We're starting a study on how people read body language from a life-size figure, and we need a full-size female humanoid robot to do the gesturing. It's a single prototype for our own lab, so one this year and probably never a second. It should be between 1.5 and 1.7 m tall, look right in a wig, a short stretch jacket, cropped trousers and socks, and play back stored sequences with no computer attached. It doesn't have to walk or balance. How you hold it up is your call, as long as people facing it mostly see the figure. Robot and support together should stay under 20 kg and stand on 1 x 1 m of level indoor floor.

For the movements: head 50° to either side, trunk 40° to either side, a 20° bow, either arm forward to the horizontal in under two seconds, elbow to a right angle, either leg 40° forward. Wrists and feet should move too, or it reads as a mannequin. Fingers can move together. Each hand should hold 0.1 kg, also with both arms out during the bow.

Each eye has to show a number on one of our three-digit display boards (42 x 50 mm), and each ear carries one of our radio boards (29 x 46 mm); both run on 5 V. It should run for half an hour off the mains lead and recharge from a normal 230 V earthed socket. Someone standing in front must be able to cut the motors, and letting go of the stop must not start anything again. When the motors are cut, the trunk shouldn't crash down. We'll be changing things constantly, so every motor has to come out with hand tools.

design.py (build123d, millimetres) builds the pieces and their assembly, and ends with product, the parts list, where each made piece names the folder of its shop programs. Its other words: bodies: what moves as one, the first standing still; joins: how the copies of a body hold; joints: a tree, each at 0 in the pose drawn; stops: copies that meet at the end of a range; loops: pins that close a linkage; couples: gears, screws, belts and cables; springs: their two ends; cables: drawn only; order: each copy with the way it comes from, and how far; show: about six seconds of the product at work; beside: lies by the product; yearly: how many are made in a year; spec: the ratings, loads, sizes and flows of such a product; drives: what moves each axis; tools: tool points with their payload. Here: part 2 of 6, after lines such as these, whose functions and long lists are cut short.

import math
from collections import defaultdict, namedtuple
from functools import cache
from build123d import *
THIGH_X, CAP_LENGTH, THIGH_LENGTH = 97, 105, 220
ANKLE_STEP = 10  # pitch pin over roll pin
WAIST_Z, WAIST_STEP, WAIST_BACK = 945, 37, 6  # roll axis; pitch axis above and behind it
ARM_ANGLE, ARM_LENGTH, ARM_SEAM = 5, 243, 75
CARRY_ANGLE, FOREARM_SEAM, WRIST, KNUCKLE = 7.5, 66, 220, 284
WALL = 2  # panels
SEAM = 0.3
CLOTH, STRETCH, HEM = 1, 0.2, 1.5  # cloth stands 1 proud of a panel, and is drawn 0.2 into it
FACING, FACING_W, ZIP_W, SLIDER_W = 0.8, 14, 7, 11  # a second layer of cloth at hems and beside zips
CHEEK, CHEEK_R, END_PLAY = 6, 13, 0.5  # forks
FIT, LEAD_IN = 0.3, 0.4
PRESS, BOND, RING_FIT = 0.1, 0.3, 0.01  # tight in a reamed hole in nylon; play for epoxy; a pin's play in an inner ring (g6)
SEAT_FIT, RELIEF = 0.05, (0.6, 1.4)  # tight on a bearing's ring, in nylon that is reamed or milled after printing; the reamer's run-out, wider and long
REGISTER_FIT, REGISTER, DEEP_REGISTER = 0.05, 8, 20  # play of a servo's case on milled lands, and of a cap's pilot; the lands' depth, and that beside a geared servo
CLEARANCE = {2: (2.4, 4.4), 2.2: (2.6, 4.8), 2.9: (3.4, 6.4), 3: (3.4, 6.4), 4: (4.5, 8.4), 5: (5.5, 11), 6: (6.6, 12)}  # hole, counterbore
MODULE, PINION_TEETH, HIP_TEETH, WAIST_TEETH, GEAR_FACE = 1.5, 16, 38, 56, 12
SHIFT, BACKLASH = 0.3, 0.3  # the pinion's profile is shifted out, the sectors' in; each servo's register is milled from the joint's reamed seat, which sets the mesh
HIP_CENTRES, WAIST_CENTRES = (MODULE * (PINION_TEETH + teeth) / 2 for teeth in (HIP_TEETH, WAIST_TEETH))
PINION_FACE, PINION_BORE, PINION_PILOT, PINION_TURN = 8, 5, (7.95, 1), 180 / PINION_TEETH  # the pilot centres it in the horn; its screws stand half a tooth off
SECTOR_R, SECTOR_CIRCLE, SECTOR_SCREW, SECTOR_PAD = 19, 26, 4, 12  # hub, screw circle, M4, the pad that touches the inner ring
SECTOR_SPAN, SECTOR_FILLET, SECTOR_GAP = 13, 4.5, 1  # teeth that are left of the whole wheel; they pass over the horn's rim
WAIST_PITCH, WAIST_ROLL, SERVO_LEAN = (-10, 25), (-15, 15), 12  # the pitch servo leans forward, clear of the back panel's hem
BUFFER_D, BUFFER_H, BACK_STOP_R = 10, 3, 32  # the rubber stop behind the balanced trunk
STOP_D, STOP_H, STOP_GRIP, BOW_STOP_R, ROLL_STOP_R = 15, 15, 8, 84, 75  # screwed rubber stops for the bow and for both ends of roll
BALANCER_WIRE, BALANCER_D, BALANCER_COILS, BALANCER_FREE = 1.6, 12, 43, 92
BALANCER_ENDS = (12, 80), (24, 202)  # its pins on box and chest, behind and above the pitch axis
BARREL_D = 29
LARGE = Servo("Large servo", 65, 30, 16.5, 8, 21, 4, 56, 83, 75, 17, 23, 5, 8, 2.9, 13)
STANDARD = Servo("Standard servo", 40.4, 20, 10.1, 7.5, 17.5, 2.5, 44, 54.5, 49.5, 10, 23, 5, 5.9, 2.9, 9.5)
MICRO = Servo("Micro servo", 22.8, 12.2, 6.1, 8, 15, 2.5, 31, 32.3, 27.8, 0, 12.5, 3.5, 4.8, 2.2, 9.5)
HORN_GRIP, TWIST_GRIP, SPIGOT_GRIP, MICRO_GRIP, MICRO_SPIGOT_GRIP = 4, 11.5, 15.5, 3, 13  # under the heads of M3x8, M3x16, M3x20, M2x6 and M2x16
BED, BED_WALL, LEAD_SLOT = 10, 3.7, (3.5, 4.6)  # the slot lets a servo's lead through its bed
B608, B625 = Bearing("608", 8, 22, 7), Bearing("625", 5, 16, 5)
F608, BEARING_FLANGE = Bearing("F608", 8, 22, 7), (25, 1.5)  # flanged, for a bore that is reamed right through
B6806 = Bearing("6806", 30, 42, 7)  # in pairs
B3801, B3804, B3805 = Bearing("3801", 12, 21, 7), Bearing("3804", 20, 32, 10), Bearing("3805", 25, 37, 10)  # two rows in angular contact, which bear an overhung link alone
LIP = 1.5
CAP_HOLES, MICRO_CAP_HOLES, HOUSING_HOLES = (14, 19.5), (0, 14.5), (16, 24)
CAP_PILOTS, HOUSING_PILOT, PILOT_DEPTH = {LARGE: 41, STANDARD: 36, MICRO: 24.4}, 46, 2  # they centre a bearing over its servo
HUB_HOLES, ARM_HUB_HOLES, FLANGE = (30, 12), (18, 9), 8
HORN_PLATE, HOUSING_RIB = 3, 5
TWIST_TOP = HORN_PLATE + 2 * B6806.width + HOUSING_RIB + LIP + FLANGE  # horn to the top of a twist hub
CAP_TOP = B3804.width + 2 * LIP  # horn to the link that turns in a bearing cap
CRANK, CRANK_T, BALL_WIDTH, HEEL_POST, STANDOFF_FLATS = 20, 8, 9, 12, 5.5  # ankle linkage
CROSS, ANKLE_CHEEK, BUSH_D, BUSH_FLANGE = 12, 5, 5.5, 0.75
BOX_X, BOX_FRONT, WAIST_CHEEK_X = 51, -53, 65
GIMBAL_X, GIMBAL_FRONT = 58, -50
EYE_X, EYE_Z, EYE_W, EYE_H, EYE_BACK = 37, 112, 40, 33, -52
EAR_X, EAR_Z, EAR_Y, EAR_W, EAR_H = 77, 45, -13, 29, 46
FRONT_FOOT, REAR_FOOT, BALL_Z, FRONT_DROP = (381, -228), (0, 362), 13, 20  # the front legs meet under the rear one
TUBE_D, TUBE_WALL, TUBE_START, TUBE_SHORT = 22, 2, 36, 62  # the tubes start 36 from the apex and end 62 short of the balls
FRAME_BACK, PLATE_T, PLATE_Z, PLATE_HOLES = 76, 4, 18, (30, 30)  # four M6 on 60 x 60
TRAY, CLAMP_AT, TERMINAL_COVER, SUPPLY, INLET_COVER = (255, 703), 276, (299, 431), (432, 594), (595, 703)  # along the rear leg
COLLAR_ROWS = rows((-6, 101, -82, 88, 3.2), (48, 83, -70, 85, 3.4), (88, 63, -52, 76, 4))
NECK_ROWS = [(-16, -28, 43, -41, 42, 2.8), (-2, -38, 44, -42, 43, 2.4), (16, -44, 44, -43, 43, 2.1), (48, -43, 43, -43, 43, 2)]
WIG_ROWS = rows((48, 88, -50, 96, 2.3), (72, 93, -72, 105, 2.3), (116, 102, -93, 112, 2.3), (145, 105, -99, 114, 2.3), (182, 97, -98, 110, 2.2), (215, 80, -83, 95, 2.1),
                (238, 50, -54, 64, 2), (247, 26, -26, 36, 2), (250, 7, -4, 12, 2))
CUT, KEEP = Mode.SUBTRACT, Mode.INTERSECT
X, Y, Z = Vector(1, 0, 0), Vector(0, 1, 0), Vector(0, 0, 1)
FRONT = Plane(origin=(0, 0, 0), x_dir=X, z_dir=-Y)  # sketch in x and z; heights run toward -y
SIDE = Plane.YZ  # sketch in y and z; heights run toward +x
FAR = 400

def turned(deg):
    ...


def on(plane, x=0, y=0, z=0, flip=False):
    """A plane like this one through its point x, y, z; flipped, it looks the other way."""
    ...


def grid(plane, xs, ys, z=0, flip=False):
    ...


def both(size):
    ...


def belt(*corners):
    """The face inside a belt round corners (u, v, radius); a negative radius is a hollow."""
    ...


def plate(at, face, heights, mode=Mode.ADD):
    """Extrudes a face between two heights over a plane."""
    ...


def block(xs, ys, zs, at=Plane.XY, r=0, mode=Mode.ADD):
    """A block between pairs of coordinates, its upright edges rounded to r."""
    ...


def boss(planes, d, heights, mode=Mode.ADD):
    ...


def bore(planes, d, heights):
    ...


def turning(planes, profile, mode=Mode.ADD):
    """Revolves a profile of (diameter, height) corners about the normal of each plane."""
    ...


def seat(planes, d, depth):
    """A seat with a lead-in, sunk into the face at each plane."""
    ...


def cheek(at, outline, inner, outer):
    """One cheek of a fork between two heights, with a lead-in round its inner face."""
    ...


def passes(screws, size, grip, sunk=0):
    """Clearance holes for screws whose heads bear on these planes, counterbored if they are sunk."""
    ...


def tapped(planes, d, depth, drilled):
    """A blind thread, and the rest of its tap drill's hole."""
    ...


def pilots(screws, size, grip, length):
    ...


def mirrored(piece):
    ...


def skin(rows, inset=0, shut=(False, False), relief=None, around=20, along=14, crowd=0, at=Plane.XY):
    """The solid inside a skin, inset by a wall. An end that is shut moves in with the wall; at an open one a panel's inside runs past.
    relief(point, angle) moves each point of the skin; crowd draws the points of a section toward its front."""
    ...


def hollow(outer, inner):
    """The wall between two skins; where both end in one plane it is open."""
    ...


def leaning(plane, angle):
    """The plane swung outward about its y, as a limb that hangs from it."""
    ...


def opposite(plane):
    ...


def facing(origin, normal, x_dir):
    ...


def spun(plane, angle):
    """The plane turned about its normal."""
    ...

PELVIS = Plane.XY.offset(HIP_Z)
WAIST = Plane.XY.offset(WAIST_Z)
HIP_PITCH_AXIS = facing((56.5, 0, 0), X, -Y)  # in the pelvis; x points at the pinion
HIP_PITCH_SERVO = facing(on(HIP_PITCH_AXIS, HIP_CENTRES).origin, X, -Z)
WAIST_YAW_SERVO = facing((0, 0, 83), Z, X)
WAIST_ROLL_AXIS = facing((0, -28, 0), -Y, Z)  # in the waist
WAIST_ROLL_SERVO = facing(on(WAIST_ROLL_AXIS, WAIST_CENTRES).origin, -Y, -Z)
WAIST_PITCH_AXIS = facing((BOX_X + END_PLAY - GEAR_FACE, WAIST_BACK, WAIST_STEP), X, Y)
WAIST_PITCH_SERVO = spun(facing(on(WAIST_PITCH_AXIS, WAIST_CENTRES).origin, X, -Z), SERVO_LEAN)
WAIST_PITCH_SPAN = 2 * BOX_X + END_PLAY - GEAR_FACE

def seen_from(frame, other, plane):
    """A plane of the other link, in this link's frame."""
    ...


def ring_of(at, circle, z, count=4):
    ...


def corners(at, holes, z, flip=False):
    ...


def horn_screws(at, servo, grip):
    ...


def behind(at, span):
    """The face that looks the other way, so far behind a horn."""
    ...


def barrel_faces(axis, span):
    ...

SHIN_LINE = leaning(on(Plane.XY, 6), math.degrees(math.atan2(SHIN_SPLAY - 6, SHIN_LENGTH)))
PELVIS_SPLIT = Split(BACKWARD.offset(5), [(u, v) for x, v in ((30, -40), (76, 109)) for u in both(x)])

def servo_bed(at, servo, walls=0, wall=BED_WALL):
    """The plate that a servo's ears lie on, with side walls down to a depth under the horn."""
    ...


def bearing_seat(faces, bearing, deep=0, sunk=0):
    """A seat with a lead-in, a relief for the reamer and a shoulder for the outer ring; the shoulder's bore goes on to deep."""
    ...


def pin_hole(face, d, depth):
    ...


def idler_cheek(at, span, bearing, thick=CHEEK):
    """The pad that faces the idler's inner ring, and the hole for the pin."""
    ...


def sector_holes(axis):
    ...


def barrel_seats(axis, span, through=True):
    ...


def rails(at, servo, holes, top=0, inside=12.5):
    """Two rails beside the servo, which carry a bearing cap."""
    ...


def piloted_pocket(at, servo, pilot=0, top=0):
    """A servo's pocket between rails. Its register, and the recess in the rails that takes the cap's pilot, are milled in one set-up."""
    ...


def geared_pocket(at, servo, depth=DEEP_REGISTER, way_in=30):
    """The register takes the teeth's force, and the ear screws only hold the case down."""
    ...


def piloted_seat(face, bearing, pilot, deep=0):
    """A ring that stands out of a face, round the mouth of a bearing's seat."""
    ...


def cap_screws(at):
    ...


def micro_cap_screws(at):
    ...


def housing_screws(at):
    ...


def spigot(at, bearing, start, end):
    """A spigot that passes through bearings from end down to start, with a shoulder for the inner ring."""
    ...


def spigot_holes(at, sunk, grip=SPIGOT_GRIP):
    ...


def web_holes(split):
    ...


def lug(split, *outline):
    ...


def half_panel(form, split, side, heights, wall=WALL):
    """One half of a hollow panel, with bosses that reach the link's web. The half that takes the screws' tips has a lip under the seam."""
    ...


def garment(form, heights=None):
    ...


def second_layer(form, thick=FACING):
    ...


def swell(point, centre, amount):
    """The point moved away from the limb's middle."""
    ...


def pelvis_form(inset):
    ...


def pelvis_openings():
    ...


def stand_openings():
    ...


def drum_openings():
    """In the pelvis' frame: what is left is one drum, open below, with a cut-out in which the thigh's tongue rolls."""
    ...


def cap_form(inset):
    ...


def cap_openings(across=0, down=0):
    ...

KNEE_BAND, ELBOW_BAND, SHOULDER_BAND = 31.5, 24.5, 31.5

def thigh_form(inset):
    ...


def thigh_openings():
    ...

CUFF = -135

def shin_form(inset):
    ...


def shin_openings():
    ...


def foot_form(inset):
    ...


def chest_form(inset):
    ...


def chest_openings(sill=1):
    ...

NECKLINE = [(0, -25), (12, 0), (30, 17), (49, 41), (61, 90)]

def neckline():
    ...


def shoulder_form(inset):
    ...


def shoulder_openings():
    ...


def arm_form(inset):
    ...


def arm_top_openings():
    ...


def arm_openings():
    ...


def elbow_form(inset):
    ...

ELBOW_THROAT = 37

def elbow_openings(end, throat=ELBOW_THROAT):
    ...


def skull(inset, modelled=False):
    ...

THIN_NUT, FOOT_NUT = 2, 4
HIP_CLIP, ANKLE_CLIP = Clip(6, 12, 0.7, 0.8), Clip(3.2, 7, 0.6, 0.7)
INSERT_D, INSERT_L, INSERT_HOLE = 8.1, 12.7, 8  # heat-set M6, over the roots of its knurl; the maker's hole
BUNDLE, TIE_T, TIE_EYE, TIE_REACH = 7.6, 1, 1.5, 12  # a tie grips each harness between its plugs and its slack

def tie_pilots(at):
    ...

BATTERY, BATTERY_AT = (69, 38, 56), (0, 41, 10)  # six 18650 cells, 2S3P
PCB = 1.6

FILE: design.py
DISPLAY_HOLES = (0, 21)


@cache
def make_eye_display():
    with BuildPart() as display:
        block(both(EYE_W / 2 + 1), both(25), (0, PCB), r=9)
        bore(corners(Plane.XY, DISPLAY_HOLES, 0), 2.6, (0, PCB))
        block(both(13), (-11, 4), (PCB, PCB + 7))
        block(both(17), (-15.5, -13), (PCB, PCB + 5))
        block(both(6), (8, 10.5), (0, -6))  # plug
    return display.part


@cache
def make_eye_digits():
    """The three seven-segment digits on the face of a display."""
    with BuildPart() as digits:
        block(both(11.5), (-9.5, 2.5), (PCB + 7, PCB + 7.6))
        for x in (-7.6, 0, 7.6):
            for y in (-5.9, -1.1):
                block((x - 1.5, x + 1.5), (y - 1.6, y + 1.6), (PCB + 7, PCB + 8), mode=CUT)
        for x in (-3.8, 3.8):
            block((x - 1, x + 1), (-8.7, 3), (PCB + 7, PCB + 8), mode=CUT)
    return digits.part


EAR_HOLES = [(-8, 18.5), (8, 18.5)]


@cache
def make_ear_module():
    with BuildPart() as module:
        block(both(EAR_W / 2), both(EAR_H / 2), (0, PCB), r=2)
        bore([on(Plane.XY, x, y) for x, y in EAR_HOLES], 2.6, (0, PCB))
        for x in (-6, 0, 6):
            block((x - 1.6, x + 1.6), (-1, 3), (PCB, PCB + 1.2))
        block(both(6), (5, 7.5), (0, -6))  # plug
    return module.part


@cache
def make_ear_module_shield():
    """The metal can and the row of contacts on the front of an ear module."""
    with BuildPart() as shield:
        block(both(8), (-19, -3), (PCB, PCB + 3), r=1)
        block(both(10), (6, 12), (PCB, PCB + 2.5))
        for x in both(9):
            block((x - 1, x + 1), (-19, 6), (PCB, PCB + 0.8))
    return shield.part


NECK_BOARD_HOLES = (39, 0)


def make_display_driver():
    with BuildPart() as board:
        block(both(43), both(14), (0, PCB), r=1)
        bore(corners(Plane.XY, NECK_BOARD_HOLES, 0), 2.6, (0, PCB))
        for xs, ys, high in (((-16, 2), (-5, 3), 2), ((12, 32), (7, 10), 3), ((14, 22), (-4, 2), 2.5), ((-32, -22), (4, 10), 2.5), ((-12, 6), (8, 11), 1.5), ((-30, -24), (-9, -4), 2)):
            block(xs, ys, (PCB, PCB + high))
    return board.part


SUPPLY_W, SUPPLY_H, SUPPLY_HOLES = 53, 22, (20, 70)


def make_supply():
    half = (SUPPLY[1] - SUPPLY[0]) / 2
    with BuildPart() as supply:
        block(both(SUPPLY_W / 2), both(half), (0, SUPPLY_H))
        bore(corners(Plane.XY, SUPPLY_HOLES, 0), 3, (0, 8))
        bore([Plane(spot) for spot in HexLocations(3.5, 7, 20)], 4.5, (SUPPLY_H - 2, SUPPLY_H))  # the perforated lid
    return supply.part


LUG_T, LUG_TUBE, LUG_END = 1.6, 4.2, 14


def make_earth_lug():
    with BuildPart() as terminal:
        plate(Plane.XY, belt((0, 0, 4), (4, 4), (8, 1.5), (8, -1.5), (4, -4)), (0, LUG_T))
        bore(Plane.XY, 4.3, (0, LUG_T))
        boss(on(SIDE, 0, LUG_TUBE / 2 + 0.05), LUG_TUBE, (7, LUG_END))
        bore(on(SIDE, 0, LUG_TUBE / 2), 2.6, (8, LUG_END))
    return terminal.part


BUTTON_TAB = 4.4


def panel_button(*knob):  # a switch for a hole of 16
    with BuildPart() as button:
        turning(Plane.XY, [(0, -28), (15, -28), (15, -9.5), (16, -9.5), (16, 0), (19, 0), *knob])
        for x in both(BUTTON_TAB):
            block((x - 1.4, x + 1.4), both(0.25), (-28, -34))  # solder tabs
    return button.part


def make_stop_button():
    return panel_button((19, 5), (13, 5), (13, 13), (30, 13), (30, 21), (24, 25.5), (12, 27), (0, 27))


@cache
def make_push_button():
    return panel_button((18, 2), (13, 2), (13, 5), (0, 5))


@cache
def make_button_nut():
    with BuildPart() as nut:
        with BuildSketch():
            RegularPolygon(9.5, 6, major_radius=False)
            Circle(8, mode=CUT)
        extrude(amount=3)
    return nut.part


PENDANT, PENDANT_BASE, PENDANT_H, PENDANT_GLAND, PENDANT_LEAD = 68, 27, 53, 26, 5
PENDANT_ENTRY = facing((0, PENDANT / 2, PENDANT_BASE / 2), Y, X)


def make_stop_pendant_box():
    with BuildPart() as box:
        block(both(PENDANT / 2), both(PENDANT / 2), (0, PENDANT_H), r=5)
        fillet(box.edges().group_by(Axis.Z)[-1], 2)
        bore(corners(Plane.XY, (PENDANT / 2 - 6.5,) * 2, PENDANT_H), 6, (0, -1.5))  # the lid's screws
        turning(PENDANT_ENTRY, [(0, 0), (24, 0), (24, 18), (14, PENDANT_GLAND), (0, PENDANT_GLAND)])  # M20 gland
    return box.part


def make_stop_pendant_head():
    with BuildPart() as head:
        turning(Plane.XY.offset(PENDANT_H), [(0, 0), (29.5, 0), (29.5, 11), (18, 11), (18, 20), (40, 20), (40, 39), (0, 39)])
        fillet(head.edges().group_by(Axis.Z)[-1], 9)
    return head.part


@cache
def make_lead_tie():
    """It is drawn tight round a tube, and a lead that lies on the tube's +x side."""
    loop = lambda gap: belt((0, 0, TUBE_D / 2 + gap), ((TUBE_D + PENDANT_LEAD) / 2, 0, PENDANT_LEAD / 2 + gap))
    with BuildPart() as tie:
        plate(Plane.XY, loop(TIE_T), both(1.25))
        block((TUBE_D / 2 + PENDANT_LEAD, TUBE_D / 2 + PENDANT_LEAD + 4), both(2.4), both(2.4), r=0.8)
        plate(Plane.XY, loop(0), both(3), CUT)
    return tie.part


PLUG_CORD, PLUG_HANG = 6.5, 165


def make_mains_plug():
    """CEE 7/7, with the first length of its cord."""
    with BuildPart() as plug:
        turning(Plane.XY, [(0, 0), (36.8, 0), (36.8, 17.5), (39.5, 17.5), (39.5, 21.5), (20, 38), (9, 38), (9, 62), (PLUG_CORD, 62), (PLUG_CORD, PLUG_HANG), (0, PLUG_HANG)])
        for k in range(5):
            boss(Plane.XY, 14 - 0.7 * k, (40 + 4.6 * k, 42.6 + 4.6 * k))
        boss(corners(Plane.XY, (9.5, 0), 0), 4.8, (0, -19))
    return plug.part


FOOT_D, FOOT_H, FOOT_BALL, FOOT_PAD = 52, 14, 15, 2


@cache
def make_stand_foot():
    with BuildPart() as foot:
        turning(Plane.XY, [(0, FOOT_PAD), (FOOT_D, FOOT_PAD), (FOOT_D, FOOT_H), (FOOT_D - 5, FOOT_H), (FOOT_D - 7, 5), (28, 5), (20, BALL_Z + 1.5), (0, BALL_Z + 1.5)])
        with Locations((0, 0, BALL_Z)):
            Sphere(FOOT_BALL / 2 + 0.1, mode=CUT)
    return foot.part


ADAPTER_START, STUD_THREAD, STUD_D = 18, 36, 8  # M8; under the figure's weight the studs are screwed out until the soles hang free, and locked
STUD_NECK = 6  # it lets the foot lie flat under a front leg


@cache
def make_stand_foot_stud():
    collar = ADAPTER_START - FOOT_NUT - 0.5
    with BuildPart() as stud:
        Sphere(FOOT_BALL / 2)
        boss(Plane.XY, STUD_NECK, (0, collar))
        boss(Plane.XY, STUD_D, (collar, ADAPTER_START + STUD_THREAD))
        with BuildSketch(Plane.XY.offset(collar)):
            RegularPolygon(5, 6, major_radius=False)
        extrude(amount=-4)
    return stud.part


# ---------------------------------------------------------------- clothes and wig

JACKET_HEM, FLY, ELBOW_CUFF = -209, (125, 45), 79


def make_jacket():
    with BuildPart() as jacket:
        garment(chest_form, (JACKET_HEM, FAR))
        chest_openings(5)
        neckline()
    return jacket.part


def make_jacket_collar():
    with BuildPart() as collar:
        add(hollow(*(skin(COLLAR_ROWS, inset, around=32, along=9) for inset in (0, 2.5))))
        neckline()
        plate(FRONT, belt((-110, -10), (110, -10), (110, -5), (20, 10), (-20, 10), (-110, -5)), both(FAR), CUT)
        block(both(FAR), (-36, FAR), (-10, 30), mode=CUT)
        plate(SIDE, belt((25, 90), (68, 60), (FAR, 60), (FAR, 90)), both(FAR), CUT)
        add(chest_form(-CLOTH) - Solid.make_box(2 * GIMBAL_X + 6, 200, 100, Plane((-GIMBAL_X - 3, -136, 8))), mode=CUT)
    return max(collar.solids(), key=lambda s: s.volume)


def zip_fastener(form, top, bottom):
    """A zip on the front of a garment, with its teeth, slider and pull."""
    with BuildPart() as fastener:
        block(both(SLIDER_W), (0, -FAR), (top + 1, bottom - 1))
        add(second_layer(form, 1.5), mode=KEEP)
        with BuildSketch(FRONT):
            for width, end in ((ZIP_W, bottom), (SLIDER_W - 2, top - 30), (SLIDER_W, top - 12)):
                with Locations((0, top)):
                    Rectangle(width, top - end, align=(Align.CENTER, Align.MAX))
            with Locations(*[(3 * (-1) ** k, z) for k, z in enumerate(range(top - 34, bottom + 2, -5))]):
                Rectangle(3, 1.6, mode=CUT)
        extrude(amount=FAR, mode=KEEP)
    return fastener.part


def make_jacket_zip():
    return zip_fastener(chest_form, NECKLINE[0][1], JACKET_HEM)


def make_jacket_facing():
    """The hem, and the plackets on both sides of the zip."""
    hem, top, edge = JACKET_HEM + FACING_W, NECKLINE[0][1], SLIDER_W / 2 + 0.5
    with BuildPart() as strips:
        block(both(FAR), both(FAR), (JACKET_HEM, hem))
        block(both(FACING_W), (0, -FAR), (hem, top))
        block(both(edge), (0, -FAR), both(FAR), mode=CUT)
        add(second_layer(chest_form), mode=KEEP)
    return strips.part


@cache
def make_jacket_shoulder_left():
    with BuildPart() as shoulder:
        garment(shoulder_form)
        shoulder_openings()
    return shoulder.part


def make_jacket_shoulder_right():
    return mirrored(make_jacket_shoulder_left())


@cache
def make_jacket_sleeve_head_left():
    with BuildPart() as sleeve:
        garment(arm_form, (SEAM - ARM_SEAM, FAR))
        arm_top_openings()
    return sleeve.part


def make_jacket_sleeve_head_right():
    return mirrored(make_jacket_sleeve_head_left())


@cache
def make_jacket_sleeve_left():
    with BuildPart() as sleeve:
        garment(arm_form, (-FAR, -ARM_SEAM - SEAM))
        arm_openings()
    return sleeve.part


def make_jacket_sleeve_right():
    return mirrored(make_jacket_sleeve_left())


@cache
def make_jacket_cuff_left():
    with BuildPart() as cuff:
        garment(elbow_form)
        elbow_openings(ELBOW_CUFF)
        gusset = belt((-8, -ELBOW_THROAT - 5.2), (-60, -ELBOW_THROAT - 26), (-60, -ELBOW_THROAT - 27), (-8, -ELBOW_THROAT - 6.2))  # the crook of the arm
        add(elbow_form(-CLOTH) & Solid.extrude(SIDE.offset(-ELBOW_BAND - 2) * gusset, X * (2 * ELBOW_BAND + 4)))
    return cuff.part


def make_jacket_cuff_right():
    return mirrored(make_jacket_cuff_left())


@cache
def make_sleeve_hem_left():
    with BuildPart() as hem:
        block(both(FAR), both(FAR), (-ELBOW_CUFF, FACING_W / 2 - ELBOW_CUFF), leaning(Plane.XY, CARRY_ANGLE))
        add(second_layer(elbow_form), mode=KEEP)
    return hem.part


def make_sleeve_hem_right():
    return mirrored(make_sleeve_hem_left())


def make_trousers():
    with BuildPart() as seat_panel:
        garment(pelvis_form)
        pelvis_openings()
    return seat_panel.part


def make_trousers_zip():
    return zip_fastener(pelvis_form, *FLY)


def make_trousers_waistband():
    """The waistband, which dips toward the middle, with the fly's edges and the front seam below them."""
    edge, fly = SLIDER_W / 2 + 0.5, FLY[1] - 4
    band = [(0, 92), (60, 97), (FAR / 2, 126), (FAR / 2, 139), (83, 139), (50, 126), (0, 126)]
    with BuildPart() as strips:
        plate(FRONT, belt(*band[:-1], *[(-x, z) for x, z in band[-2:0:-1]]), both(FAR))
        block(both(edge + 3), (0, -FAR), (fly, band[0][1] + 5))
        block(both(1), (0, -FAR), (-40, fly))
        block(both(edge), (0, -FAR), (FLY[1] - 0.5, FAR), mode=CUT)
        stand_openings()
        add(second_layer(pelvis_form), mode=KEEP)
    return strips.part


@cache
def make_trousers_hip_left():
    with BuildPart() as hip:
        garment(pelvis_form)
        drum_openings()
    return hip.part


def make_trousers_hip_right():
    return mirrored(make_trousers_hip_left())


@cache
def make_trousers_top_left():
    with BuildPart() as top:
        garment(cap_form, (SEAM - CAP_LENGTH, FAR))
        cap_openings()
    return top.part


def make_trousers_top_right():
    return mirrored(make_trousers_top_left())


@cache
def make_trousers_leg_left():
    with BuildPart() as leg:
        garment(thigh_form, (-FAR, -SEAM))
        add((thigh_form(-CLOTH) - thigh_form(WALL)) & Solid.make_box(FAR, FAR, HEM - SEAM, Plane((-FAR / 2, -FAR / 2, -HEM))))  # tucked in over the panels' rim
        thigh_openings()
    return leg.part


def make_trousers_leg_right():
    return mirrored(make_trousers_leg_left())


@cache
def make_trousers_cuff_left():
    with BuildPart() as cuff:
        garment(shin_form, (CUFF, FAR))
        shin_openings()
    return cuff.part


def make_trousers_cuff_right():
    return mirrored(make_trousers_cuff_left())


@cache
def make_trousers_hem_left():
    with BuildPart() as hem:
        block(both(FAR), both(FAR), (CUFF, CUFF + FACING_W))
        add(second_layer(shin_form), mode=KEEP)
    return hem.part


def make_trousers_hem_right():
    return mirrored(make_trousers_hem_left())


@cache
def make_sock_left():
    with BuildPart() as sock:
        garment(foot_form, (-FAR, SHOE_TOP + 1))
    return sock.part


def make_sock_right():
    return mirrored(make_sock_left())


SOCK_RIBS = 54


@cache
def make_sock_cuff_left():
    """A ribbed band round the top of the sock."""
    sock, rims = foot_form(-CLOTH), []
    for z in (SHOE_TOP + 1 - k * FACING_W / 2 for k in range(3)):
        rim = section(sock, Plane.XY.offset(z), mode=Mode.PRIVATE).wire()
        points = [swell(rim @ (k / SOCK_RIBS / 2), 0, FACING * (1 + k % 2)) for k in range(2 * SOCK_RIBS)]
        rims.append(Wire([Edge.make_three_point_arc(*(points * 2)[k:k + 3]) for k in range(0, 2 * SOCK_RIBS, 2)]))
    with BuildPart() as cuff:
        add(Solid.make_loft(rims))
        add(sock, mode=CUT)
    return cuff.part


def make_sock_cuff_right():
    return mirrored(make_sock_cuff_left())


TAPES, TAPE_W, TAPE_T = {"upper": -169, "middle": -243, "lower": -324}, 13, 0.2


def shin_tape(where):
    """A strip across the front seam of the shin."""
    with BuildPart() as strip:
        add(shin_form(-TAPE_T))
        block(both(19 if where == "lower" else 25), (5, -FAR), both(TAPE_W / 2), on(SHIN_LINE, z=TAPES[where]), mode=KEEP)
        add(shin_form(0), mode=CUT)
    return strip.part


@cache
def make_upper_tape_left():
    return shin_tape("upper")


def make_upper_tape_right():
    return mirrored(make_upper_tape_left())


@cache
def make_middle_tape_left():
    return shin_tape("middle")


def make_middle_tape_right():
    return mirrored(make_middle_tape_left())


@cache
def make_lower_tape_left():
    return shin_tape("lower")


def make_lower_tape_right():
    return mirrored(make_lower_tape_left())


FRINGE = 129


def make_wig():
    strands = lambda p, angle: swell(p, 0, min(1, (251 - p.Z) / 25) * (0.9 * math.cos(math.radians(24 * angle)) + 0.8 * math.cos(math.radians(9 * angle + 40))))
    tips = [(63 - 9 * k, FRINGE + (0, 5, 1, 7, 2)[k % 5]) for k in range(15)]
    with BuildPart() as wig:
        add(skin(WIG_ROWS, relief=strands, around=96, along=14))
        add(skull(STRETCH), mode=CUT)
        bore(Plane.XY, 2 * NECK_ROWS[-1][2], (0, 64))
        plate(FRONT, belt((-65, 0), (65, 0), *tips), (15, FAR), CUT)
        plate(SIDE, belt((-FAR, 0), (FAR, 0), (FAR, 50), (50, 50), (10, EAR_Z + EAR_H / 2 + 3), (-FAR, EAR_Z + EAR_H / 2 + 3)), both(FAR), CUT)
    return wig.part


# ---------------------------------------------------------------- pieces that the joints share


def shift_of(count):
    return SHIFT if count == PINION_TEETH else -SHIFT


def tip_radius(count):
    return MODULE * (count / 2 + 1 + shift_of(count))


def wheel(count):
    """The face of a wheel with involute teeth, one of them on +x."""
    pitch, tip = MODULE * count / 2, tip_radius(count)
    base, root = pitch * turned(20)[0], tip - 2.25 * MODULE
    thick = MODULE * (math.pi / 2 + 2 * shift_of(count) * math.tan(math.radians(20))) - BACKLASH / 2
    involute = lambda r: math.tan(a := math.acos(min(base / r, 1))) - a
    half = lambda r: math.degrees(thick / 2 / pitch + involute(pitch) - involute(r))
    spot = lambda r, angle: Vector(*turned(angle)) * r
    start, edges = max(base, root), []
    for k in range(count):
        middle = 360 / count * k
        flank = lambda side: [spot(r, middle + side * half(r)) for r in (start, (start + tip) / 2, tip)]
        rise, fall = flank(-1), flank(1)
        edges += [Edge.make_three_point_arc(*rise), Edge.make_three_point_arc(rise[2], spot(tip, middle), fall[2]), Edge.make_three_point_arc(*fall[::-1])]
        gap = [fall[0], spot(root, middle + half(start)), spot(root, middle + 360 / count - half(start)), spot(start, middle + 360 / count - half(start))]
        edges += [Edge.make_line(a, b) for a, b in zip(gap, gap[1:]) if (a - b).length > 1e-6]
    return Face(Wire(edges))


PINION_SCREWS = horn_screws(spun(Plane.XY, PINION_TURN), LARGE, PINION_FACE)
PILOT_BREAK = 0.3


@cache
def make_pinion():
    d, length = PINION_PILOT
    with BuildPart() as pinion:
        plate(Plane.XY, wheel(PINION_TEETH), (0, PINION_FACE))
        turning(Plane.XY, [(0, 0), (d, 0), (d, PILOT_BREAK - length), (d - 2 * PILOT_BREAK, -length), (0, -length)])
        bore(Plane.XY, PINION_BORE, (-length, PINION_FACE))  # for the hob's arbor, and for a driver to the horn's own screw
        passes(PINION_SCREWS, 3, PINION_FACE)
    return pinion.part


def fan_angle(teeth):
    return 180 * SECTOR_SPAN / teeth


def sector_blank(teeth):
    """The hub, and a fan that ends in the middle of a gap on each side."""
    c, s = turned(fan_angle(teeth))
    with BuildSketch(mode=Mode.PRIVATE) as blank:
        Circle(tip_radius(teeth))
        Polygon((0, 0), (FAR * c, -FAR * s), (FAR * c, FAR * s), align=None, mode=KEEP)
        Circle(SECTOR_R)
        fillet(blank.vertices().sort_by_distance((0, 0, 0))[:2], SECTOR_FILLET)
    return blank.face()


@cache
def toothed_sector(teeth):
    blank = sector_blank(teeth)
    with BuildPart() as sector:
        plate(Plane.XY, blank, (SECTOR_GAP, GEAR_FACE))
        plate(Plane.XY, wheel(teeth), (SECTOR_GAP, GEAR_FACE), KEEP)
        boss(Plane.XY, SECTOR_PAD, (-END_PLAY, SECTOR_GAP))
        pin_hole(Plane.XY.offset(GEAR_FACE), B608.bore, GEAR_FACE + END_PLAY)
        bore(ring_of(Plane.XY, SECTOR_CIRCLE, 0), SECTOR_SCREW, (0, GEAR_FACE))
    return sector.part


def make_sector():
    return toothed_sector(HIP_TEETH)


def make_waist_sector():
    return toothed_sector(WAIST_TEETH)


PIN_HEAD = 1.5
Pin = namedtuple("Pin", "name d journal pull tapped drilled")  # a thread in the head draws the pin out when a servo is changed
SHORT_PIN = Pin("Short pivot pin", B608.bore, B608.width + END_PLAY, 4, 6, 8.5)
SMALL_PIN = Pin("Small pivot pin", B625.bore, B625.width + END_PLAY, 2.5, 4, 5.5)


def pin_profile(pin):
    """From the tip to the head, as (diameter, height): a journal that slides into the inner ring, knurled seat and head."""
    end = -CHEEK - pin.journal
    return [(pin.d - 2 * LEAD_IN, end), (pin.d - RING_FIT, end + LEAD_IN), (pin.d - RING_FIT, -CHEEK), (pin.d + PRESS, LEAD_IN - CHEEK), (pin.d + PRESS, 0), (pin.d + 3, 0), (pin.d + 3, PIN_HEAD)]


@cache
def pivot_pin(pin):
    profile = pin_profile(pin)
    with BuildPart() as turned_pin:
        turning(Plane.XY, [(0, profile[0][1]), *profile, (0, PIN_HEAD)])
        tapped(Plane.XY.offset(PIN_HEAD), pin.pull, pin.tapped, pin.drilled)
    return turned_pin.part


def make_short_pivot_pin():
    return pivot_pin(SHORT_PIN)


def make_small_pivot_pin():
    return pivot_pin(SMALL_PIN)


# The shafts and pins that carry trunk and legs are all kept in: by a flange under four screws, or by a head and an E-clip.
HIP_SPAN, SHAFT_FLANGE, SHAFT_FLANGE_T, SHAFT_CHAMFER, CLIP_PLAY, CLIP_END = 38.5, 34, 3, 0.8, 0.1, 3.4
SECTOR_GRIP, IDLER_SEAT = GEAR_FACE + CHEEK, 8
HIP_GROOVE, ROLL_GROOVE = SECTOR_GRIP + HIP_SPAN + CLIP_PLAY, SECTOR_GRIP + LARGE.bottom + END_PLAY + CHEEK + FIT
Shaft = namedtuple("Shaft", "name seat length groove screw")  # lengths run from under the head; a flange has screws of this size
HIP_SHAFT = Shaft("Hip shaft", CHEEK, HIP_GROOVE + CLIP_END, HIP_GROOVE, SECTOR_SCREW)
ROLL_SHAFT = Shaft("Roll shaft", CHEEK, ROLL_GROOVE + CLIP_END, ROLL_GROOVE, 0)  # it lies in both cheeks of its fork
LONG_PIN = Shaft("Long pivot pin", CHEEK, SECTOR_GRIP + SHORT_PIN.journal, 0, SECTOR_SCREW)
IDLER_PIN = Shaft("Idler pin", IDLER_SEAT, IDLER_SEAT + SHORT_PIN.journal, 0, 2.9)


def groove(clip, start, d):
    turning(Plane.XY, [(clip.groove, -start), (d + 1, -start), (d + 1, -start - clip.slot), (clip.groove, -start - clip.slot)], CUT)


def shaft_profile(shaft):
    """From the tip to the head, as (diameter, height)."""
    d, knurl, (head, top) = B608.bore - RING_FIT, B608.bore + PRESS, (SHAFT_FLANGE, SHAFT_FLANGE_T) if shaft.screw else pin_profile(SHORT_PIN)[-1]
    return [(d - 2 * SHAFT_CHAMFER, -shaft.length), (d, SHAFT_CHAMFER - shaft.length), (d, -shaft.seat), (knurl, LEAD_IN - shaft.seat), (knurl, 0), (head, 0), (head, top)]


@cache
def kept_shaft(shaft):
    profile = shaft_profile(shaft)
    top = Plane.XY.offset(profile[-1][1])
    with BuildPart() as turned_shaft:
        turning(Plane.XY, [(0, -shaft.length), *profile, (0, top.origin.Z)])
        if shaft.groove:
            groove(HIP_CLIP, shaft.groove, B608.bore)
        else:
            tapped(top, SHORT_PIN.pull, SHORT_PIN.tapped, SHORT_PIN.drilled)
        if shaft.screw:
            bore(ring_of(top, SECTOR_CIRCLE, 0), CLEARANCE[shaft.screw][0], (0, -SHAFT_FLANGE_T))
    return turned_shaft.part


def make_hip_shaft():
    return kept_shaft(HIP_SHAFT)


def make_roll_shaft():
    return kept_shaft(ROLL_SHAFT)


def make_long_pivot_pin():
    return kept_shaft(LONG_PIN)


def make_idler_pin():
    return kept_shaft(IDLER_PIN)


def bearing_cap(servo, bearing, holes, screws, size, margin):
    top = bearing.width + LIP
    with BuildPart() as cap:
        if holes[0]:
            block(both(holes[0] + margin), both(holes[1] + margin), (0, top), r=margin)
            boss(Plane.XY, bearing.outside + 8, (0, top))
        else:
            plate(Plane.XY, belt((0, -holes[1], margin), (0, 0, 13.5), (0, holes[1], margin), (0, 0, 13.5)), (0, top))
        piloted_seat(behind(Plane.XY, 0), bearing, CAP_PILOTS[servo])
        passes(screws, size, screws[0].origin.Z, top)
    return cap.part


@cache
def make_bearing_cap():
    return bearing_cap(STANDARD, B3804, CAP_HOLES, cap_screws(Plane.XY), 2.9, 4.5)


@cache
def make_shoulder_bearing_cap():
    return bearing_cap(LARGE, B3805, CAP_HOLES, cap_screws(Plane.XY), 2.9, 4.5)


@cache
def make_wrist_bearing_cap():
    return bearing_cap(MICRO, B3801, MICRO_CAP_HOLES, micro_cap_screws(Plane.XY), 2.2, 3.8)


def housing_faces(at):
    return [behind(at, -HORN_PLATE), at.offset(TWIST_TOP - FLANGE - LIP)]

@cache
def make_twist_housing():
    with BuildPart() as housing:
        block(both(26), both(HOUSING_HOLES[1] + 6), (HORN_PLATE, HORN_PLATE + 5), r=12)
        boss(Plane.XY, 50, (HORN_PLATE, TWIST_TOP - FLANGE - LIP))
        lower, upper = housing_faces(Plane.XY)
        piloted_seat(lower, B6806, HOUSING_PILOT, 12)
        bearing_seat(upper, B6806, 12)
        passes(housing_screws(Plane.XY), 2.9, 5)
    return housing.part


@cache
def make_horn_plate():
    with BuildPart() as horn_plate:
        boss(Plane.XY, 33.6, (0, HORN_PLATE))
        passes(horn_screws(Plane.XY, STANDARD, HORN_PLATE), 3, HORN_PLATE)
    return horn_plate.part


def hub_screws(top, holes):
    return corners(top, holes, CHEEK)


@cache
def make_thigh_hub():
    with BuildPart() as hub:
        spigot(Plane.XY, B6806, HORN_PLATE, TWIST_TOP - FLANGE - LIP)
        plate(Plane.XY, belt((HUB_HOLES[0], -HUB_HOLES[1], 5), (HUB_HOLES[0], HUB_HOLES[1], 5), (0, 0, 24), (-HUB_HOLES[0], HUB_HOLES[1], 5), (-HUB_HOLES[0], -HUB_HOLES[1], 5), (0, 0, 24)), (TWIST_TOP - FLANGE, TWIST_TOP))
        spigot_holes(Plane.XY, TWIST_TOP, TWIST_GRIP)
        pilots(hub_screws(Plane.XY.offset(TWIST_TOP), HUB_HOLES), 2.9, CHEEK, 13)
    return hub.part


@cache
def make_arm_hub():
    with BuildPart() as hub:
        spigot(Plane.XY, B3804, 0, B3804.width)
        block(both(ARM_HUB_HOLES[0] + 5), both(16), (CAP_TOP, CAP_TOP + FLANGE), r=5)
        spigot_holes(Plane.XY, FLANGE)
        pilots(hub_screws(Plane.XY.offset(CAP_TOP + FLANGE), ARM_HUB_HOLES), 2.9, CHEEK, 13)
    return hub.part


def crank_outline():
    return belt((0, 0, 12), (CRANK, 0, 4.5))


@cache
def make_crank():
    with BuildPart() as crank:
        plate(Plane.XY, crank_outline(), (0, CRANK_T))
        passes(horn_screws(Plane.XY, STANDARD, CRANK_T), 3, CRANK_T)
        bore(on(Plane.XY, CRANK), 3, (0, CRANK_T))  # M3
    return crank.part


CROSS_FACES = [facing((s * CROSS / 2, 0, 0), X * s, Z) for s in both(1)] + [facing((0, s * CROSS / 2, -ANKLE_STEP), Y * s, Z) for s in both(1)]
ANKLE_GAP = CROSS / 2 + BUSH_FLANGE + 0.25
ANKLE_OUT = ANKLE_GAP + ANKLE_CHEEK


@cache
def make_ankle_cross():
    with BuildPart() as cross:
        block(both(CROSS / 2), both(CROSS / 2), (CROSS / 2, -ANKLE_STEP - CROSS / 2), r=1)
        seat(CROSS_FACES, BUSH_D - PRESS, CROSS / 2)
    return cross.part


ANKLE_PIN, ANKLE_PIN_HEAD, ANKLE_PIN_PLAY = 4, 7, 0.03
ANKLE_GROOVE = 2 * ANKLE_OUT + FIT
ANKLE_PIN_L = ANKLE_GROOVE + ANKLE_CLIP.slot + 1.2
PITCH_PIN_FACE, ROLL_PIN_FACE = SIDE.offset(ANKLE_OUT), on(FRONT, 0, -ANKLE_STEP, ANKLE_OUT)  # under the heads, in the foot's frame


def ankle_pin_profile():
    d = ANKLE_PIN - ANKLE_PIN_PLAY
    return [(d - 2 * LEAD_IN, -ANKLE_PIN_L), (d, LEAD_IN - ANKLE_PIN_L), (d, 0), (ANKLE_PIN_HEAD, 0), (ANKLE_PIN_HEAD, PIN_HEAD)]


@cache
def make_ankle_pin():
    with BuildPart() as pin:
        turning(Plane.XY, [(0, -ANKLE_PIN_L), *ankle_pin_profile(), (0, PIN_HEAD)])
        groove(ANKLE_CLIP, ANKLE_GROOVE, ANKLE_PIN)
    return pin.part


# ---------------------------------------------------------------- pelvis and waist

POST = 4  # under a circuit board
BOARD_W, BOARD_H, BOARD_CORNER, BOARD_HOLES, BOARD_HOLE = 100, 44, 4, (46, 18), 2.7
DECK = WAIST_YAW_SERVO.origin.Z - STANDARD.ear
POWER_BOARD, LEG_BOARD = (facing((0, y, DECK + POST), Z, X) for y in (55, -53))
FRAME_X, FRAME_BOTTOM, BAY_WALL, SHELF = HIP_PITCH_SERVO.origin.X - LARGE.ear, -22, 4, 4
DOOR_T, DOOR_ENDS = 3, (17, 68)
DOOR_SCREWS = [facing((0, y, FRAME_BOTTOM - DOOR_T), -Z, X) for y in DOOR_ENDS]
STAND_BOLTS = corners(facing((0, FRAME_BACK + PLATE_T, PLATE_Z), Y, X), PLATE_HOLES, 0)
INSERTS = [p.offset(-PLATE_T) for p in STAND_BOLTS]
TIE_PAD = 3.5
LEG_TIE = facing((FRAME_X + TIE_PAD, -6, 56), X, -Y)
HIP_SEATS = [face.offset(-BEARING_FLANGE[1]) for face in barrel_faces(HIP_PITCH_AXIS, HIP_SPAN)]  # the two ends of one bore
HIP_BORE = HIP_SEATS[0].origin.X - HIP_SEATS[1].origin.X
HOOD_R, HOOD_WALL, HOOD_ARC, HOOD_LIP = tip_radius(HIP_TEETH) + 1.5, 2.5, (45, 150), 46  # over the hip's teeth, from the front; the leg's leads lie on it


def board_posts(at, spots, height=POST, d=6):
    boss([on(at, x, y) for x, y in spots], d, (0, -height - 1))


def board_screws(at, spots, over=0):
    return [on(at, x, y, PCB + over) for x, y in spots]


BOARD_SPOTS = [(x, y) for x in both(BOARD_HOLES[0]) for y in both(BOARD_HOLES[1])]
LID_SPOTS, BARE_SPOTS = BOARD_SPOTS[1:3], BOARD_SPOTS[::3]  # two of a board's screws hold its lid too


def hip_hood():
    """A face in y and z: an arch over the sector, and a lip that keeps the leads from sliding forward into the mesh."""
    ends = [(-FAR * c, FAR * s) for c, s in map(turned, HOOD_ARC)]
    lip = [(HOOD_R + HOOD_WALL) * v for v in turned(HOOD_ARC[0])]
    with BuildSketch(mode=Mode.PRIVATE) as hood:
        Circle(HOOD_R + HOOD_WALL)
        Circle(HOOD_R, mode=CUT)
        add(belt((0, 0), *ends), mode=KEEP)
        add(belt((-lip[0], lip[1]), (HOOD_WALL - lip[0], lip[1]), (HOOD_WALL - lip[0], HOOD_LIP), (-lip[0], HOOD_LIP)))
    return hood.face()


def make_pelvis_frame():
    shelf = BOARD_HOLES[0] + 3
    with BuildPart() as frame:
        for side, mirror_of in ((1, lambda p: p), (-1, opposite)):
            plate(SIDE, belt((-54, -22, 6), (70, -19, 6), (70, DECK - 6, 6), (-67, DECK - 6, 6)), (side * FRAME_X, side * (FRAME_X - BED)))
            boss(mirror_of(HIP_SEATS[0]), BARREL_D, (0, -HIP_BORE))
            plate(SIDE, hip_hood(), (side * FRAME_X, side * (HIP_PITCH_AXIS.origin.X + GEAR_FACE - SECTOR_GAP)))
            boss(mirror_of(LEG_TIE), 8, (0, -TIE_PAD))
            lug(PELVIS_SPLIT, *[(side * u, v, 5) for u, v in ((31, -15), (31, -40))])
            lug(PELVIS_SPLIT, *[(side * u, v, 5) for u, v in ((33, 58), (44, 58), (76, 109))])
            block((side * (BATTERY[0] / 2), side * (BATTERY[0] / 2 + FIT + BAY_WALL)), (15, FRAME_BACK - 8), (FRAME_BOTTOM, 38))
        block(both(38), (FRAME_BACK - 12, FRAME_BACK), (FRAME_BOTTOM, DECK), r=3)
        boss(INSERTS, 17, (0, -INSERT_L - 4))
        block(both(FRAME_X), (-34, FRAME_BACK - 6), (DECK - BED, DECK))
        for board in (POWER_BOARD, LEG_BOARD):
            block(both(shelf), [board.origin.Y + y for y in both(BOARD_HOLES[1] + 3)], (DECK - SHELF, DECK), r=3)
            board_posts(board, BOARD_SPOTS)
        block(both(FRAME_X), (13, FRAME_BACK - 6), (FRAME_BOTTOM, FRAME_BOTTOM + 10))
        block(both(FRAME_X - 5), (-60, -55), (-20, 52))
        servo_bed(WAIST_YAW_SERVO, STANDARD)
        rails(WAIST_YAW_SERVO, STANDARD, (HOUSING_HOLES[0], HOUSING_HOLES[1] + 1), HORN_PLATE, 18)
        block(both(BATTERY[1] / 2 + FIT), (BATTERY[2] / 2 + FIT, -FAR), both(BATTERY[0] / 2 + FIT), on(SIDE, *BATTERY_AT[1:]), 8, CUT)  # the bay, open below
        for mirror_of in (lambda p: p, opposite):
            geared_pocket(mirror_of(HIP_PITCH_SERVO), LARGE, REGISTER, 0)
            seat([mirror_of(face) for face in HIP_SEATS], F608.outside - SEAT_FIT, HIP_BORE / 2)
        piloted_pocket(WAIST_YAW_SERVO, STANDARD, HOUSING_PILOT, HORN_PLATE)
        block((30, 60), (39, 53), (20, FAR), SIDE, 5, CUT)  # the battery's leads pass the wall here,
        block((FRAME_X + 0.5, FAR), (46, 69.9), (DECK - BED, DECK), r=2, mode=CUT)  # and its plug hangs here, where a hand reaches it from the side
        block((-29, -FRAME_X), both(5), (37, 48), mode=CUT)
        pilots(housing_screws(WAIST_YAW_SERVO), 2.9, 5, 13)
        pilots(board_screws(POWER_BOARD, BOARD_SPOTS) + board_screws(LEG_BOARD, BOARD_SPOTS), 2.2, PCB, 9.5)
        pilots(DOOR_SCREWS, 2.9, DOOR_T, 9.5)
        tie_pilots(LEG_TIE)
        seat(INSERTS, INSERT_HOLE, INSERT_L + 1.3)
        web_holes(PELVIS_SPLIT)
    return frame.part


LID_H, LID_WALL, LID_FLOOR = 15, 1.5, 2


def board_lid(windows):
    """A tray upside down, which stands on a board's rim, with windows (x, y, width, depth) for the plugs."""
    half, top = (BOARD_W / 2, BOARD_H / 2), PCB + LID_H
    block(both(half[0]), both(half[1]), (PCB, top), r=BOARD_CORNER)
    block(both(half[0] - LID_WALL), both(half[1] - LID_WALL), (PCB, top - LID_WALL), r=BOARD_CORNER - LID_WALL, mode=CUT)
    boss(board_screws(Plane.XY, BOARD_SPOTS), 7.6, (0, LID_H))
    passes(board_screws(Plane.XY, LID_SPOTS, LID_FLOOR), 2.2, LID_FLOOR, LID_H)
    bore(board_screws(Plane.XY, BARE_SPOTS), CLEARANCE[2.2][1], (0, LID_H))
    for x, y, w, h in windows:
        block((x - w / 2, x + w / 2), (y - h / 2, y + h / 2), (PCB, top), r=1, mode=CUT)


def make_power_board_lid():  # keeps whatever falls into the waist off the board
    with BuildPart() as lid:
        relays = (0, RELAY_AT[1], 2 * MOTOR_OUTLETS[1][0] + 10, RELAY[1] + 1.2)  # their closed cases stand through the lid, between the rails' plugs
        fuses = (0, FUSE_AT[1], 2 * FUSE_AT[0] + 17, 9)  # they are pulled from above, behind the waist
        board_lid([relays, fuses, (*LOGIC_OUTLET, 19, 8), (*THERMISTOR_PLUG, 10, 8)])
        for x, poles in STAND_SOCKETS.values():
            block((x - 0.75 * poles - 3.5, x + 0.75 * poles + 3.5), (BOARD_H / 2 - 3, BOARD_H), (PCB, PCB + 13), mode=CUT)
    return lid.part


def make_leg_board_lid():
    with BuildPart() as lid:
        board_lid([*((0, y, 2 * HEADER_X[-1] + 10, 7.6) for y in both(HEADER_ROW + HEADER_LATCH)), (*MOTOR_INLET, 9.6, 17), (BUS_IN[0], (BUS_IN[1] + BUS_OUT[1]) / 2 - 0.5, 19, 15)])
    return lid.part


def make_battery_door():
    middle = BATTERY_AT[1]
    with BuildPart() as door:
        plate(Plane.XY, belt((0, DOOR_ENDS[0], 4.5), (20, middle, 4), (0, DOOR_ENDS[1], 4.5), (-20, middle, 4)), (FRAME_BOTTOM, FRAME_BOTTOM - DOOR_T))
        block(both(16), (middle - 5, middle + 5), (FRAME_BOTTOM, BATTERY_AT[2] - BATTERY[2] / 2), r=4)  # the pack stands on this
        passes(DOOR_SCREWS, 2.9, DOOR_T)
    return door.part


def pelvis_panel(side):
    with BuildPart() as panel:
        half_panel(pelvis_form, PELVIS_SPLIT, side, both(FAR))
        pelvis_openings()
    return panel.part


def make_pelvis_front_panel():
    return pelvis_panel(-1)


def make_pelvis_rear_panel():
    return pelvis_panel(1)


# The turntable is a cradle, round about the roll axis, and the box shuts over it with a hood of the same shape: no gap there opens or closes.
CRADLE_R, CRADLE_GAP, CRADLE_FLAT, CRADLE_RIM, CRADLE_BACK, CRADLE_FLARE = 28.5, 1.5, 17, 8, 28, 22  # rim and rear cheek rise to these angles
STOP_ARM, STOP_ARM_Y = 6, (-48.5, -38.5)  # the arm that stands between the roll stops, inside the box: half its width, and its head's depth


def under_rays(angle):
    """All that lies under two rays from the origin, which rise at this angle."""
    c, s = turned(angle)
    return belt((0, 0), (FAR * c, FAR * s), (FAR * c, -FAR), (-FAR * c, -FAR), (-FAR * c, FAR * s))


def trough(r):
    rise = 2 * CRADLE_R
    half = r / turned(CRADLE_FLARE)[0] + rise * math.tan(math.radians(CRADLE_FLARE))
    return belt((0, 0, r), (half, rise), (-half, rise))


def make_turntable():  # in the waist's frame
    horn = seen_from(WAIST, PELVIS, WAIST_YAW_SERVO)
    front, gear, middle, rear, back = (-on(WAIST_ROLL_AXIS, z=z).origin.Y for z in (SECTOR_GRIP, GEAR_FACE, -END_PLAY, -LARGE.bottom - END_PLAY, -LARGE.bottom - END_PLAY - CHEEK))
    drum, head = belt((0, 0, CRADLE_R), (-CRADLE_FLAT, -CRADLE_R), (CRADLE_FLAT, -CRADLE_R)), [ROLL_STOP_R + u for u in both(STOP_D / 2 + 1)]
    rim = [(CRADLE_R - 1) * v for v in turned(CRADLE_RIM)]  # the front cheek rises from the cradle's whole width
    with BuildPart() as table:
        plate(FRONT, (drum & under_rays(CRADLE_RIM)).face(), (front, rear))
        plate(FRONT, trough(BARREL_D / 2 + 1), (gear, rear), CUT)
        plate(FRONT, trough(SECTOR_R + 1), (gear, middle), CUT)
        cheek(FRONT, belt((0, -SECTOR_R), rim, (STOP_ARM, head[0]), (-STOP_ARM, head[0]), (-rim[0], rim[1])), gear, front)
        block(both(STOP_ARM), STOP_ARM_Y, head)
        plate(FRONT, (drum & under_rays(CRADLE_BACK)).face(), (rear, back))
        cheek(FRONT, Face(Wire.make_circle(CHEEK_R - 1)), rear, back)
        spigot(horn, B6806, HORN_PLATE, TWIST_TOP - FLANGE - LIP)
        spigot_holes(horn, TWIST_TOP, TWIST_GRIP)
        sector_holes(WAIST_ROLL_AXIS)
        idler_cheek(WAIST_ROLL_AXIS, LARGE.bottom, B608)
    return table.part


BOX_BOTTOM, BOX_TOP, BOX_WALL = -8, 100, 3
PITCH_BED_END = 5.5  # the pitch servo's bed is a tub, shut below the case and open above it for the lead
PLATE_SCREWS = corners(facing((0, BOX_FRONT + 1.5, 95), -Y, X), (40, 0), 0)
PLATE_GRIP, WAIST_TIE = 4.5, facing((26, -7, 18), -Y, X)
GUARD_WALL, GUARD_R = 3, LARGE.width / 2 + FIT + BED_WALL
GUARD_RISE, GUARD_BEVEL = 3.5, 6  # its cup stands high on the pinion and is bevelled below, to pass over the pelvis' rim at full roll and yaw
GUARD_SKIRT = range(-26, -67, -8)  # its corners under the sector, round the pitch axis
GUARD_FACE = facing(on(WAIST_PITCH_SERVO, 0, GUARD_R, -LARGE.ear - BED / 2).origin, WAIST_PITCH_SERVO.y_dir, WAIST_PITCH_SERVO.x_dir)  # the back of the servo's bed
GUARD_SCREWS = grid(GUARD_FACE, (20.5, -52.5), [0], GUARD_WALL)
FLANKS = [WAIST_PITCH[0] - fan_angle(WAIST_TEETH), WAIST_PITCH[1] + fan_angle(WAIST_TEETH)]  # where the pitch sector's flanks stand at the ends of the range
BOW_STOP_X, BOW_LUG = 42, (10, 22)  # a lug on each cheek, so far behind the pitch axis

# Each of these planes looks into the face that its stop is fixed to.
BACK_FLANK = spun(WAIST_PITCH_AXIS, FLANKS[0])
BACK_STOP = facing(on(BACK_FLANK, BACK_STOP_R, -BUFFER_H, GEAR_FACE / 2).origin, -BACK_FLANK.y_dir, X)
ROLLED, BOWED = Plane(Rot(0, WAIST_ROLL[1], 0)), Plane(Pos(0, WAIST_BACK, WAIST_STEP) * Rot(WAIST_PITCH[1], 0, 0))
ROLL_STOP = facing(on(ROLLED, STOP_ARM + STOP_H, BOX_FRONT + BOX_WALL + STOP_D / 2 + 0.5, ROLL_STOP_R).origin, ROLLED.x_dir, ROLLED.z_dir)
BOW_STOP = facing(on(BOWED, BOW_STOP_X, BOW_LUG[0] - STOP_H, BOW_STOP_R).origin, -BOWED.y_dir, BOWED.z_dir)
RUBBER_STOPS = [ROLL_STOP, opposite(ROLL_STOP), BOW_STOP, opposite(BOW_STOP)]
BALANCER_PINS = [on(SIDE, WAIST_BACK + y, WAIST_STEP + z, ANKLE_OUT) for y, z in BALANCER_ENDS]  # under their heads, in the waist's frame
BALANCER_LINE = BALANCER_PINS[1].origin - BALANCER_PINS[0].origin
BALANCER_FITTED = round(BALANCER_LINE.length + ANKLE_PIN, 1)  # inside its hooks


def balancer_lugs(pin, *feet):
    for side in both(1):
        plate(SIDE, belt((pin.origin.Y, pin.origin.Z, 6), *feet), (side * ANKLE_GAP, side * ANKLE_OUT))
    bore(pin, ANKLE_PIN + FIT, (0, -2 * ANKLE_OUT))


def make_balancer_spring():
    with BuildPart() as spring:
        boss(Plane.XY, BALANCER_D, (0, BALANCER_FITTED))
        bore(Plane.XY, BALANCER_D - 2 * BALANCER_WIRE, (0, BALANCER_FITTED))
    return spring.part


def make_waist_box():
    back, under_servo, wall, sweep = BOX_FRONT + BOX_WALL, WAIST_CENTRES - LARGE.near, BOX_X - END_PLAY, CRADLE_R + CRADLE_GAP
    roll_seat, bow_seat = ([on(at, u).origin for u in both(STOP_D / 2 + 0.5)] for at in (ROLL_STOP, BOW_STOP))
    bow_back, bridge = on(BOW_STOP, STOP_D / 2 + 0.5, 0, STOP_GRIP).origin, BALANCER_PINS[0].origin.Z - 6
    with BuildPart() as box:
        for side in both(1):
            plate(SIDE, belt((back, BOX_BOTTOM), (16, BOX_BOTTOM, 0), (34, 20, 6), (34, BOX_TOP - 8, 8), (back, BOX_TOP)), (side * wall, side * (wall - BOX_WALL)))
            block((side * 35, side * (BOX_X - 1)), (back + 3, back + 14), (BOX_TOP - 10, BOX_TOP))
            plate(SIDE, belt((14, 26), (48, 18), (34, 88), (14, 88)), (side * 12, side * 19))  # webs from one servo's bed to the other's
            block((side * sweep, side * wall), (back, -3), (BOX_BOTTOM, BOX_BOTTOM + BOX_WALL))  # the floor shuts the roll gears in
            block((side * 33.5, side * 42.5), (-29, -9), (BOX_BOTTOM, 0), r=3, mode=CUT)  # leads pass it here
            plate(FRONT, belt(*((side * p.X, p.Z) for p in roll_seat), *((side * wall, p.Z) for p in roll_seat[::-1])), (-back, -back - STOP_D - 1))
            post = belt(*((p.Y, p.Z) for p in (*bow_seat, bow_back)), (back + 3, BOX_TOP), (back + 3, BOX_TOP - 10), (bow_seat[0].Y + 6, BOX_TOP - 10))
            plate(SIDE, post, (side * (BOW_STOP_X - STOP_D / 2), side * wall))
        block((-6, 5), both(7), (0, 9), BACK_STOP)
        block(both(BOX_X - 1), (-7, -3), (BOX_BOTTOM, BOX_TOP - 6))
        block(both(sweep + BOX_WALL), (-7, WAIST_ROLL_AXIS.origin.Y + LARGE.bottom), (BOX_BOTTOM, 16))  # the hood over the cradle
        plate(FRONT, (belt((0, 0, sweep), (-sweep, -2 * sweep), (sweep, -2 * sweep)) & under_rays(CRADLE_RIM + WAIST_ROLL[1] + 2)).face(), both(FAR), CUT)
        block(both(GUARD_R), (2, 20), (bridge - 8, bridge))
        balancer_lugs(BALANCER_PINS[0], (3, bridge - 1), (20, bridge - 5))
        servo_bed(WAIST_ROLL_SERVO, LARGE, LARGE.bottom)
        boss(WAIST_ROLL_AXIS, BARREL_D, (-END_PLAY, -LARGE.bottom))
        plate(WAIST_ROLL_AXIS, belt((0, 0, BARREL_D / 2), (under_servo, -19), (under_servo, 19)), (-LARGE.ear, 8 - LARGE.bottom))
        servo_bed(WAIST_PITCH_SERVO, LARGE, LARGE.bottom)
        tub = (LARGE.near - LARGE.length, LARGE.near + PITCH_BED_END)
        block(tub, both(GUARD_R), (-LARGE.ear - BED, -LARGE.bottom - END_PLAY - BED_WALL), WAIST_PITCH_SERVO)  # floor and end wall, which keep the pinion in mesh
        boss(WAIST_PITCH_AXIS, BARREL_D, (-END_PLAY, -WAIST_PITCH_SPAN))
        block((16, 30), (-5, 44), (WAIST_STEP - 6, WAIST_STEP + 6))
        geared_pocket(WAIST_PITCH_SERVO, LARGE)
        geared_pocket(WAIST_ROLL_SERVO, LARGE)
        bore(WAIST_PITCH_AXIS, 2 * SECTOR_R + 7, (-END_PLAY, FAR))
        plate(WAIST_PITCH_AXIS, belt((0, 0, BUFFER_H), *((54 * c, 54 * s, BUFFER_H) for c, s in map(turned, (FLANKS[0], 0, FLANKS[1] + 3)))), (-END_PLAY, FAR), CUT)  # the sector's sweep
        bore(WAIST_ROLL_AXIS, 26, (-LARGE.bottom, -FAR))
        barrel_seats(WAIST_ROLL_AXIS, LARGE.bottom)
        barrel_seats(WAIST_PITCH_AXIS, WAIST_PITCH_SPAN, False)
        for x in both(33):
            plate(FRONT, belt((x, 62, 9), (x, 78, 9)), (2, 8), CUT)  # leads pass the cross wall here
        passes([at.offset(STOP_GRIP) for at in RUBBER_STOPS], 4, STOP_GRIP, STOP_GRIP)
        pilots(PLATE_SCREWS, 2.9, PLATE_GRIP, 13)
        pilots(GUARD_SCREWS, 2.9, GUARD_WALL, 9.5)
        tie_pilots(WAIST_TIE)
    return box.part


def make_waist_plate():
    with BuildPart() as front:
        plate(FRONT, belt((-BOX_X, BOX_BOTTOM), (BOX_X, BOX_BOTTOM), (BOX_X, BOX_TOP), (-BOX_X, BOX_TOP)), (-BOX_FRONT, -BOX_FRONT - BOX_WALL))
        block((-40, 38), (7, 84), (-BOX_FRONT, 1 - BOX_FRONT), FRONT, 2)  # raised field
        block(both(11), (BOX_BOTTOM + 5, 7), (-BOX_FRONT, 0.5 - BOX_FRONT), FRONT)
        boss(PLATE_SCREWS, 9, (0, -PLATE_GRIP))
        for side in both(1):  # ribs that locate it between the walls
            block((side * (BOX_X - 4), side * (BOX_X - 6)), (BOX_FRONT + 1, BOX_FRONT + 7), (BOX_BOTTOM + 4, BOX_TOP - 44))
        passes(PLATE_SCREWS, 2.9, PLATE_GRIP, 2)
    return front.part
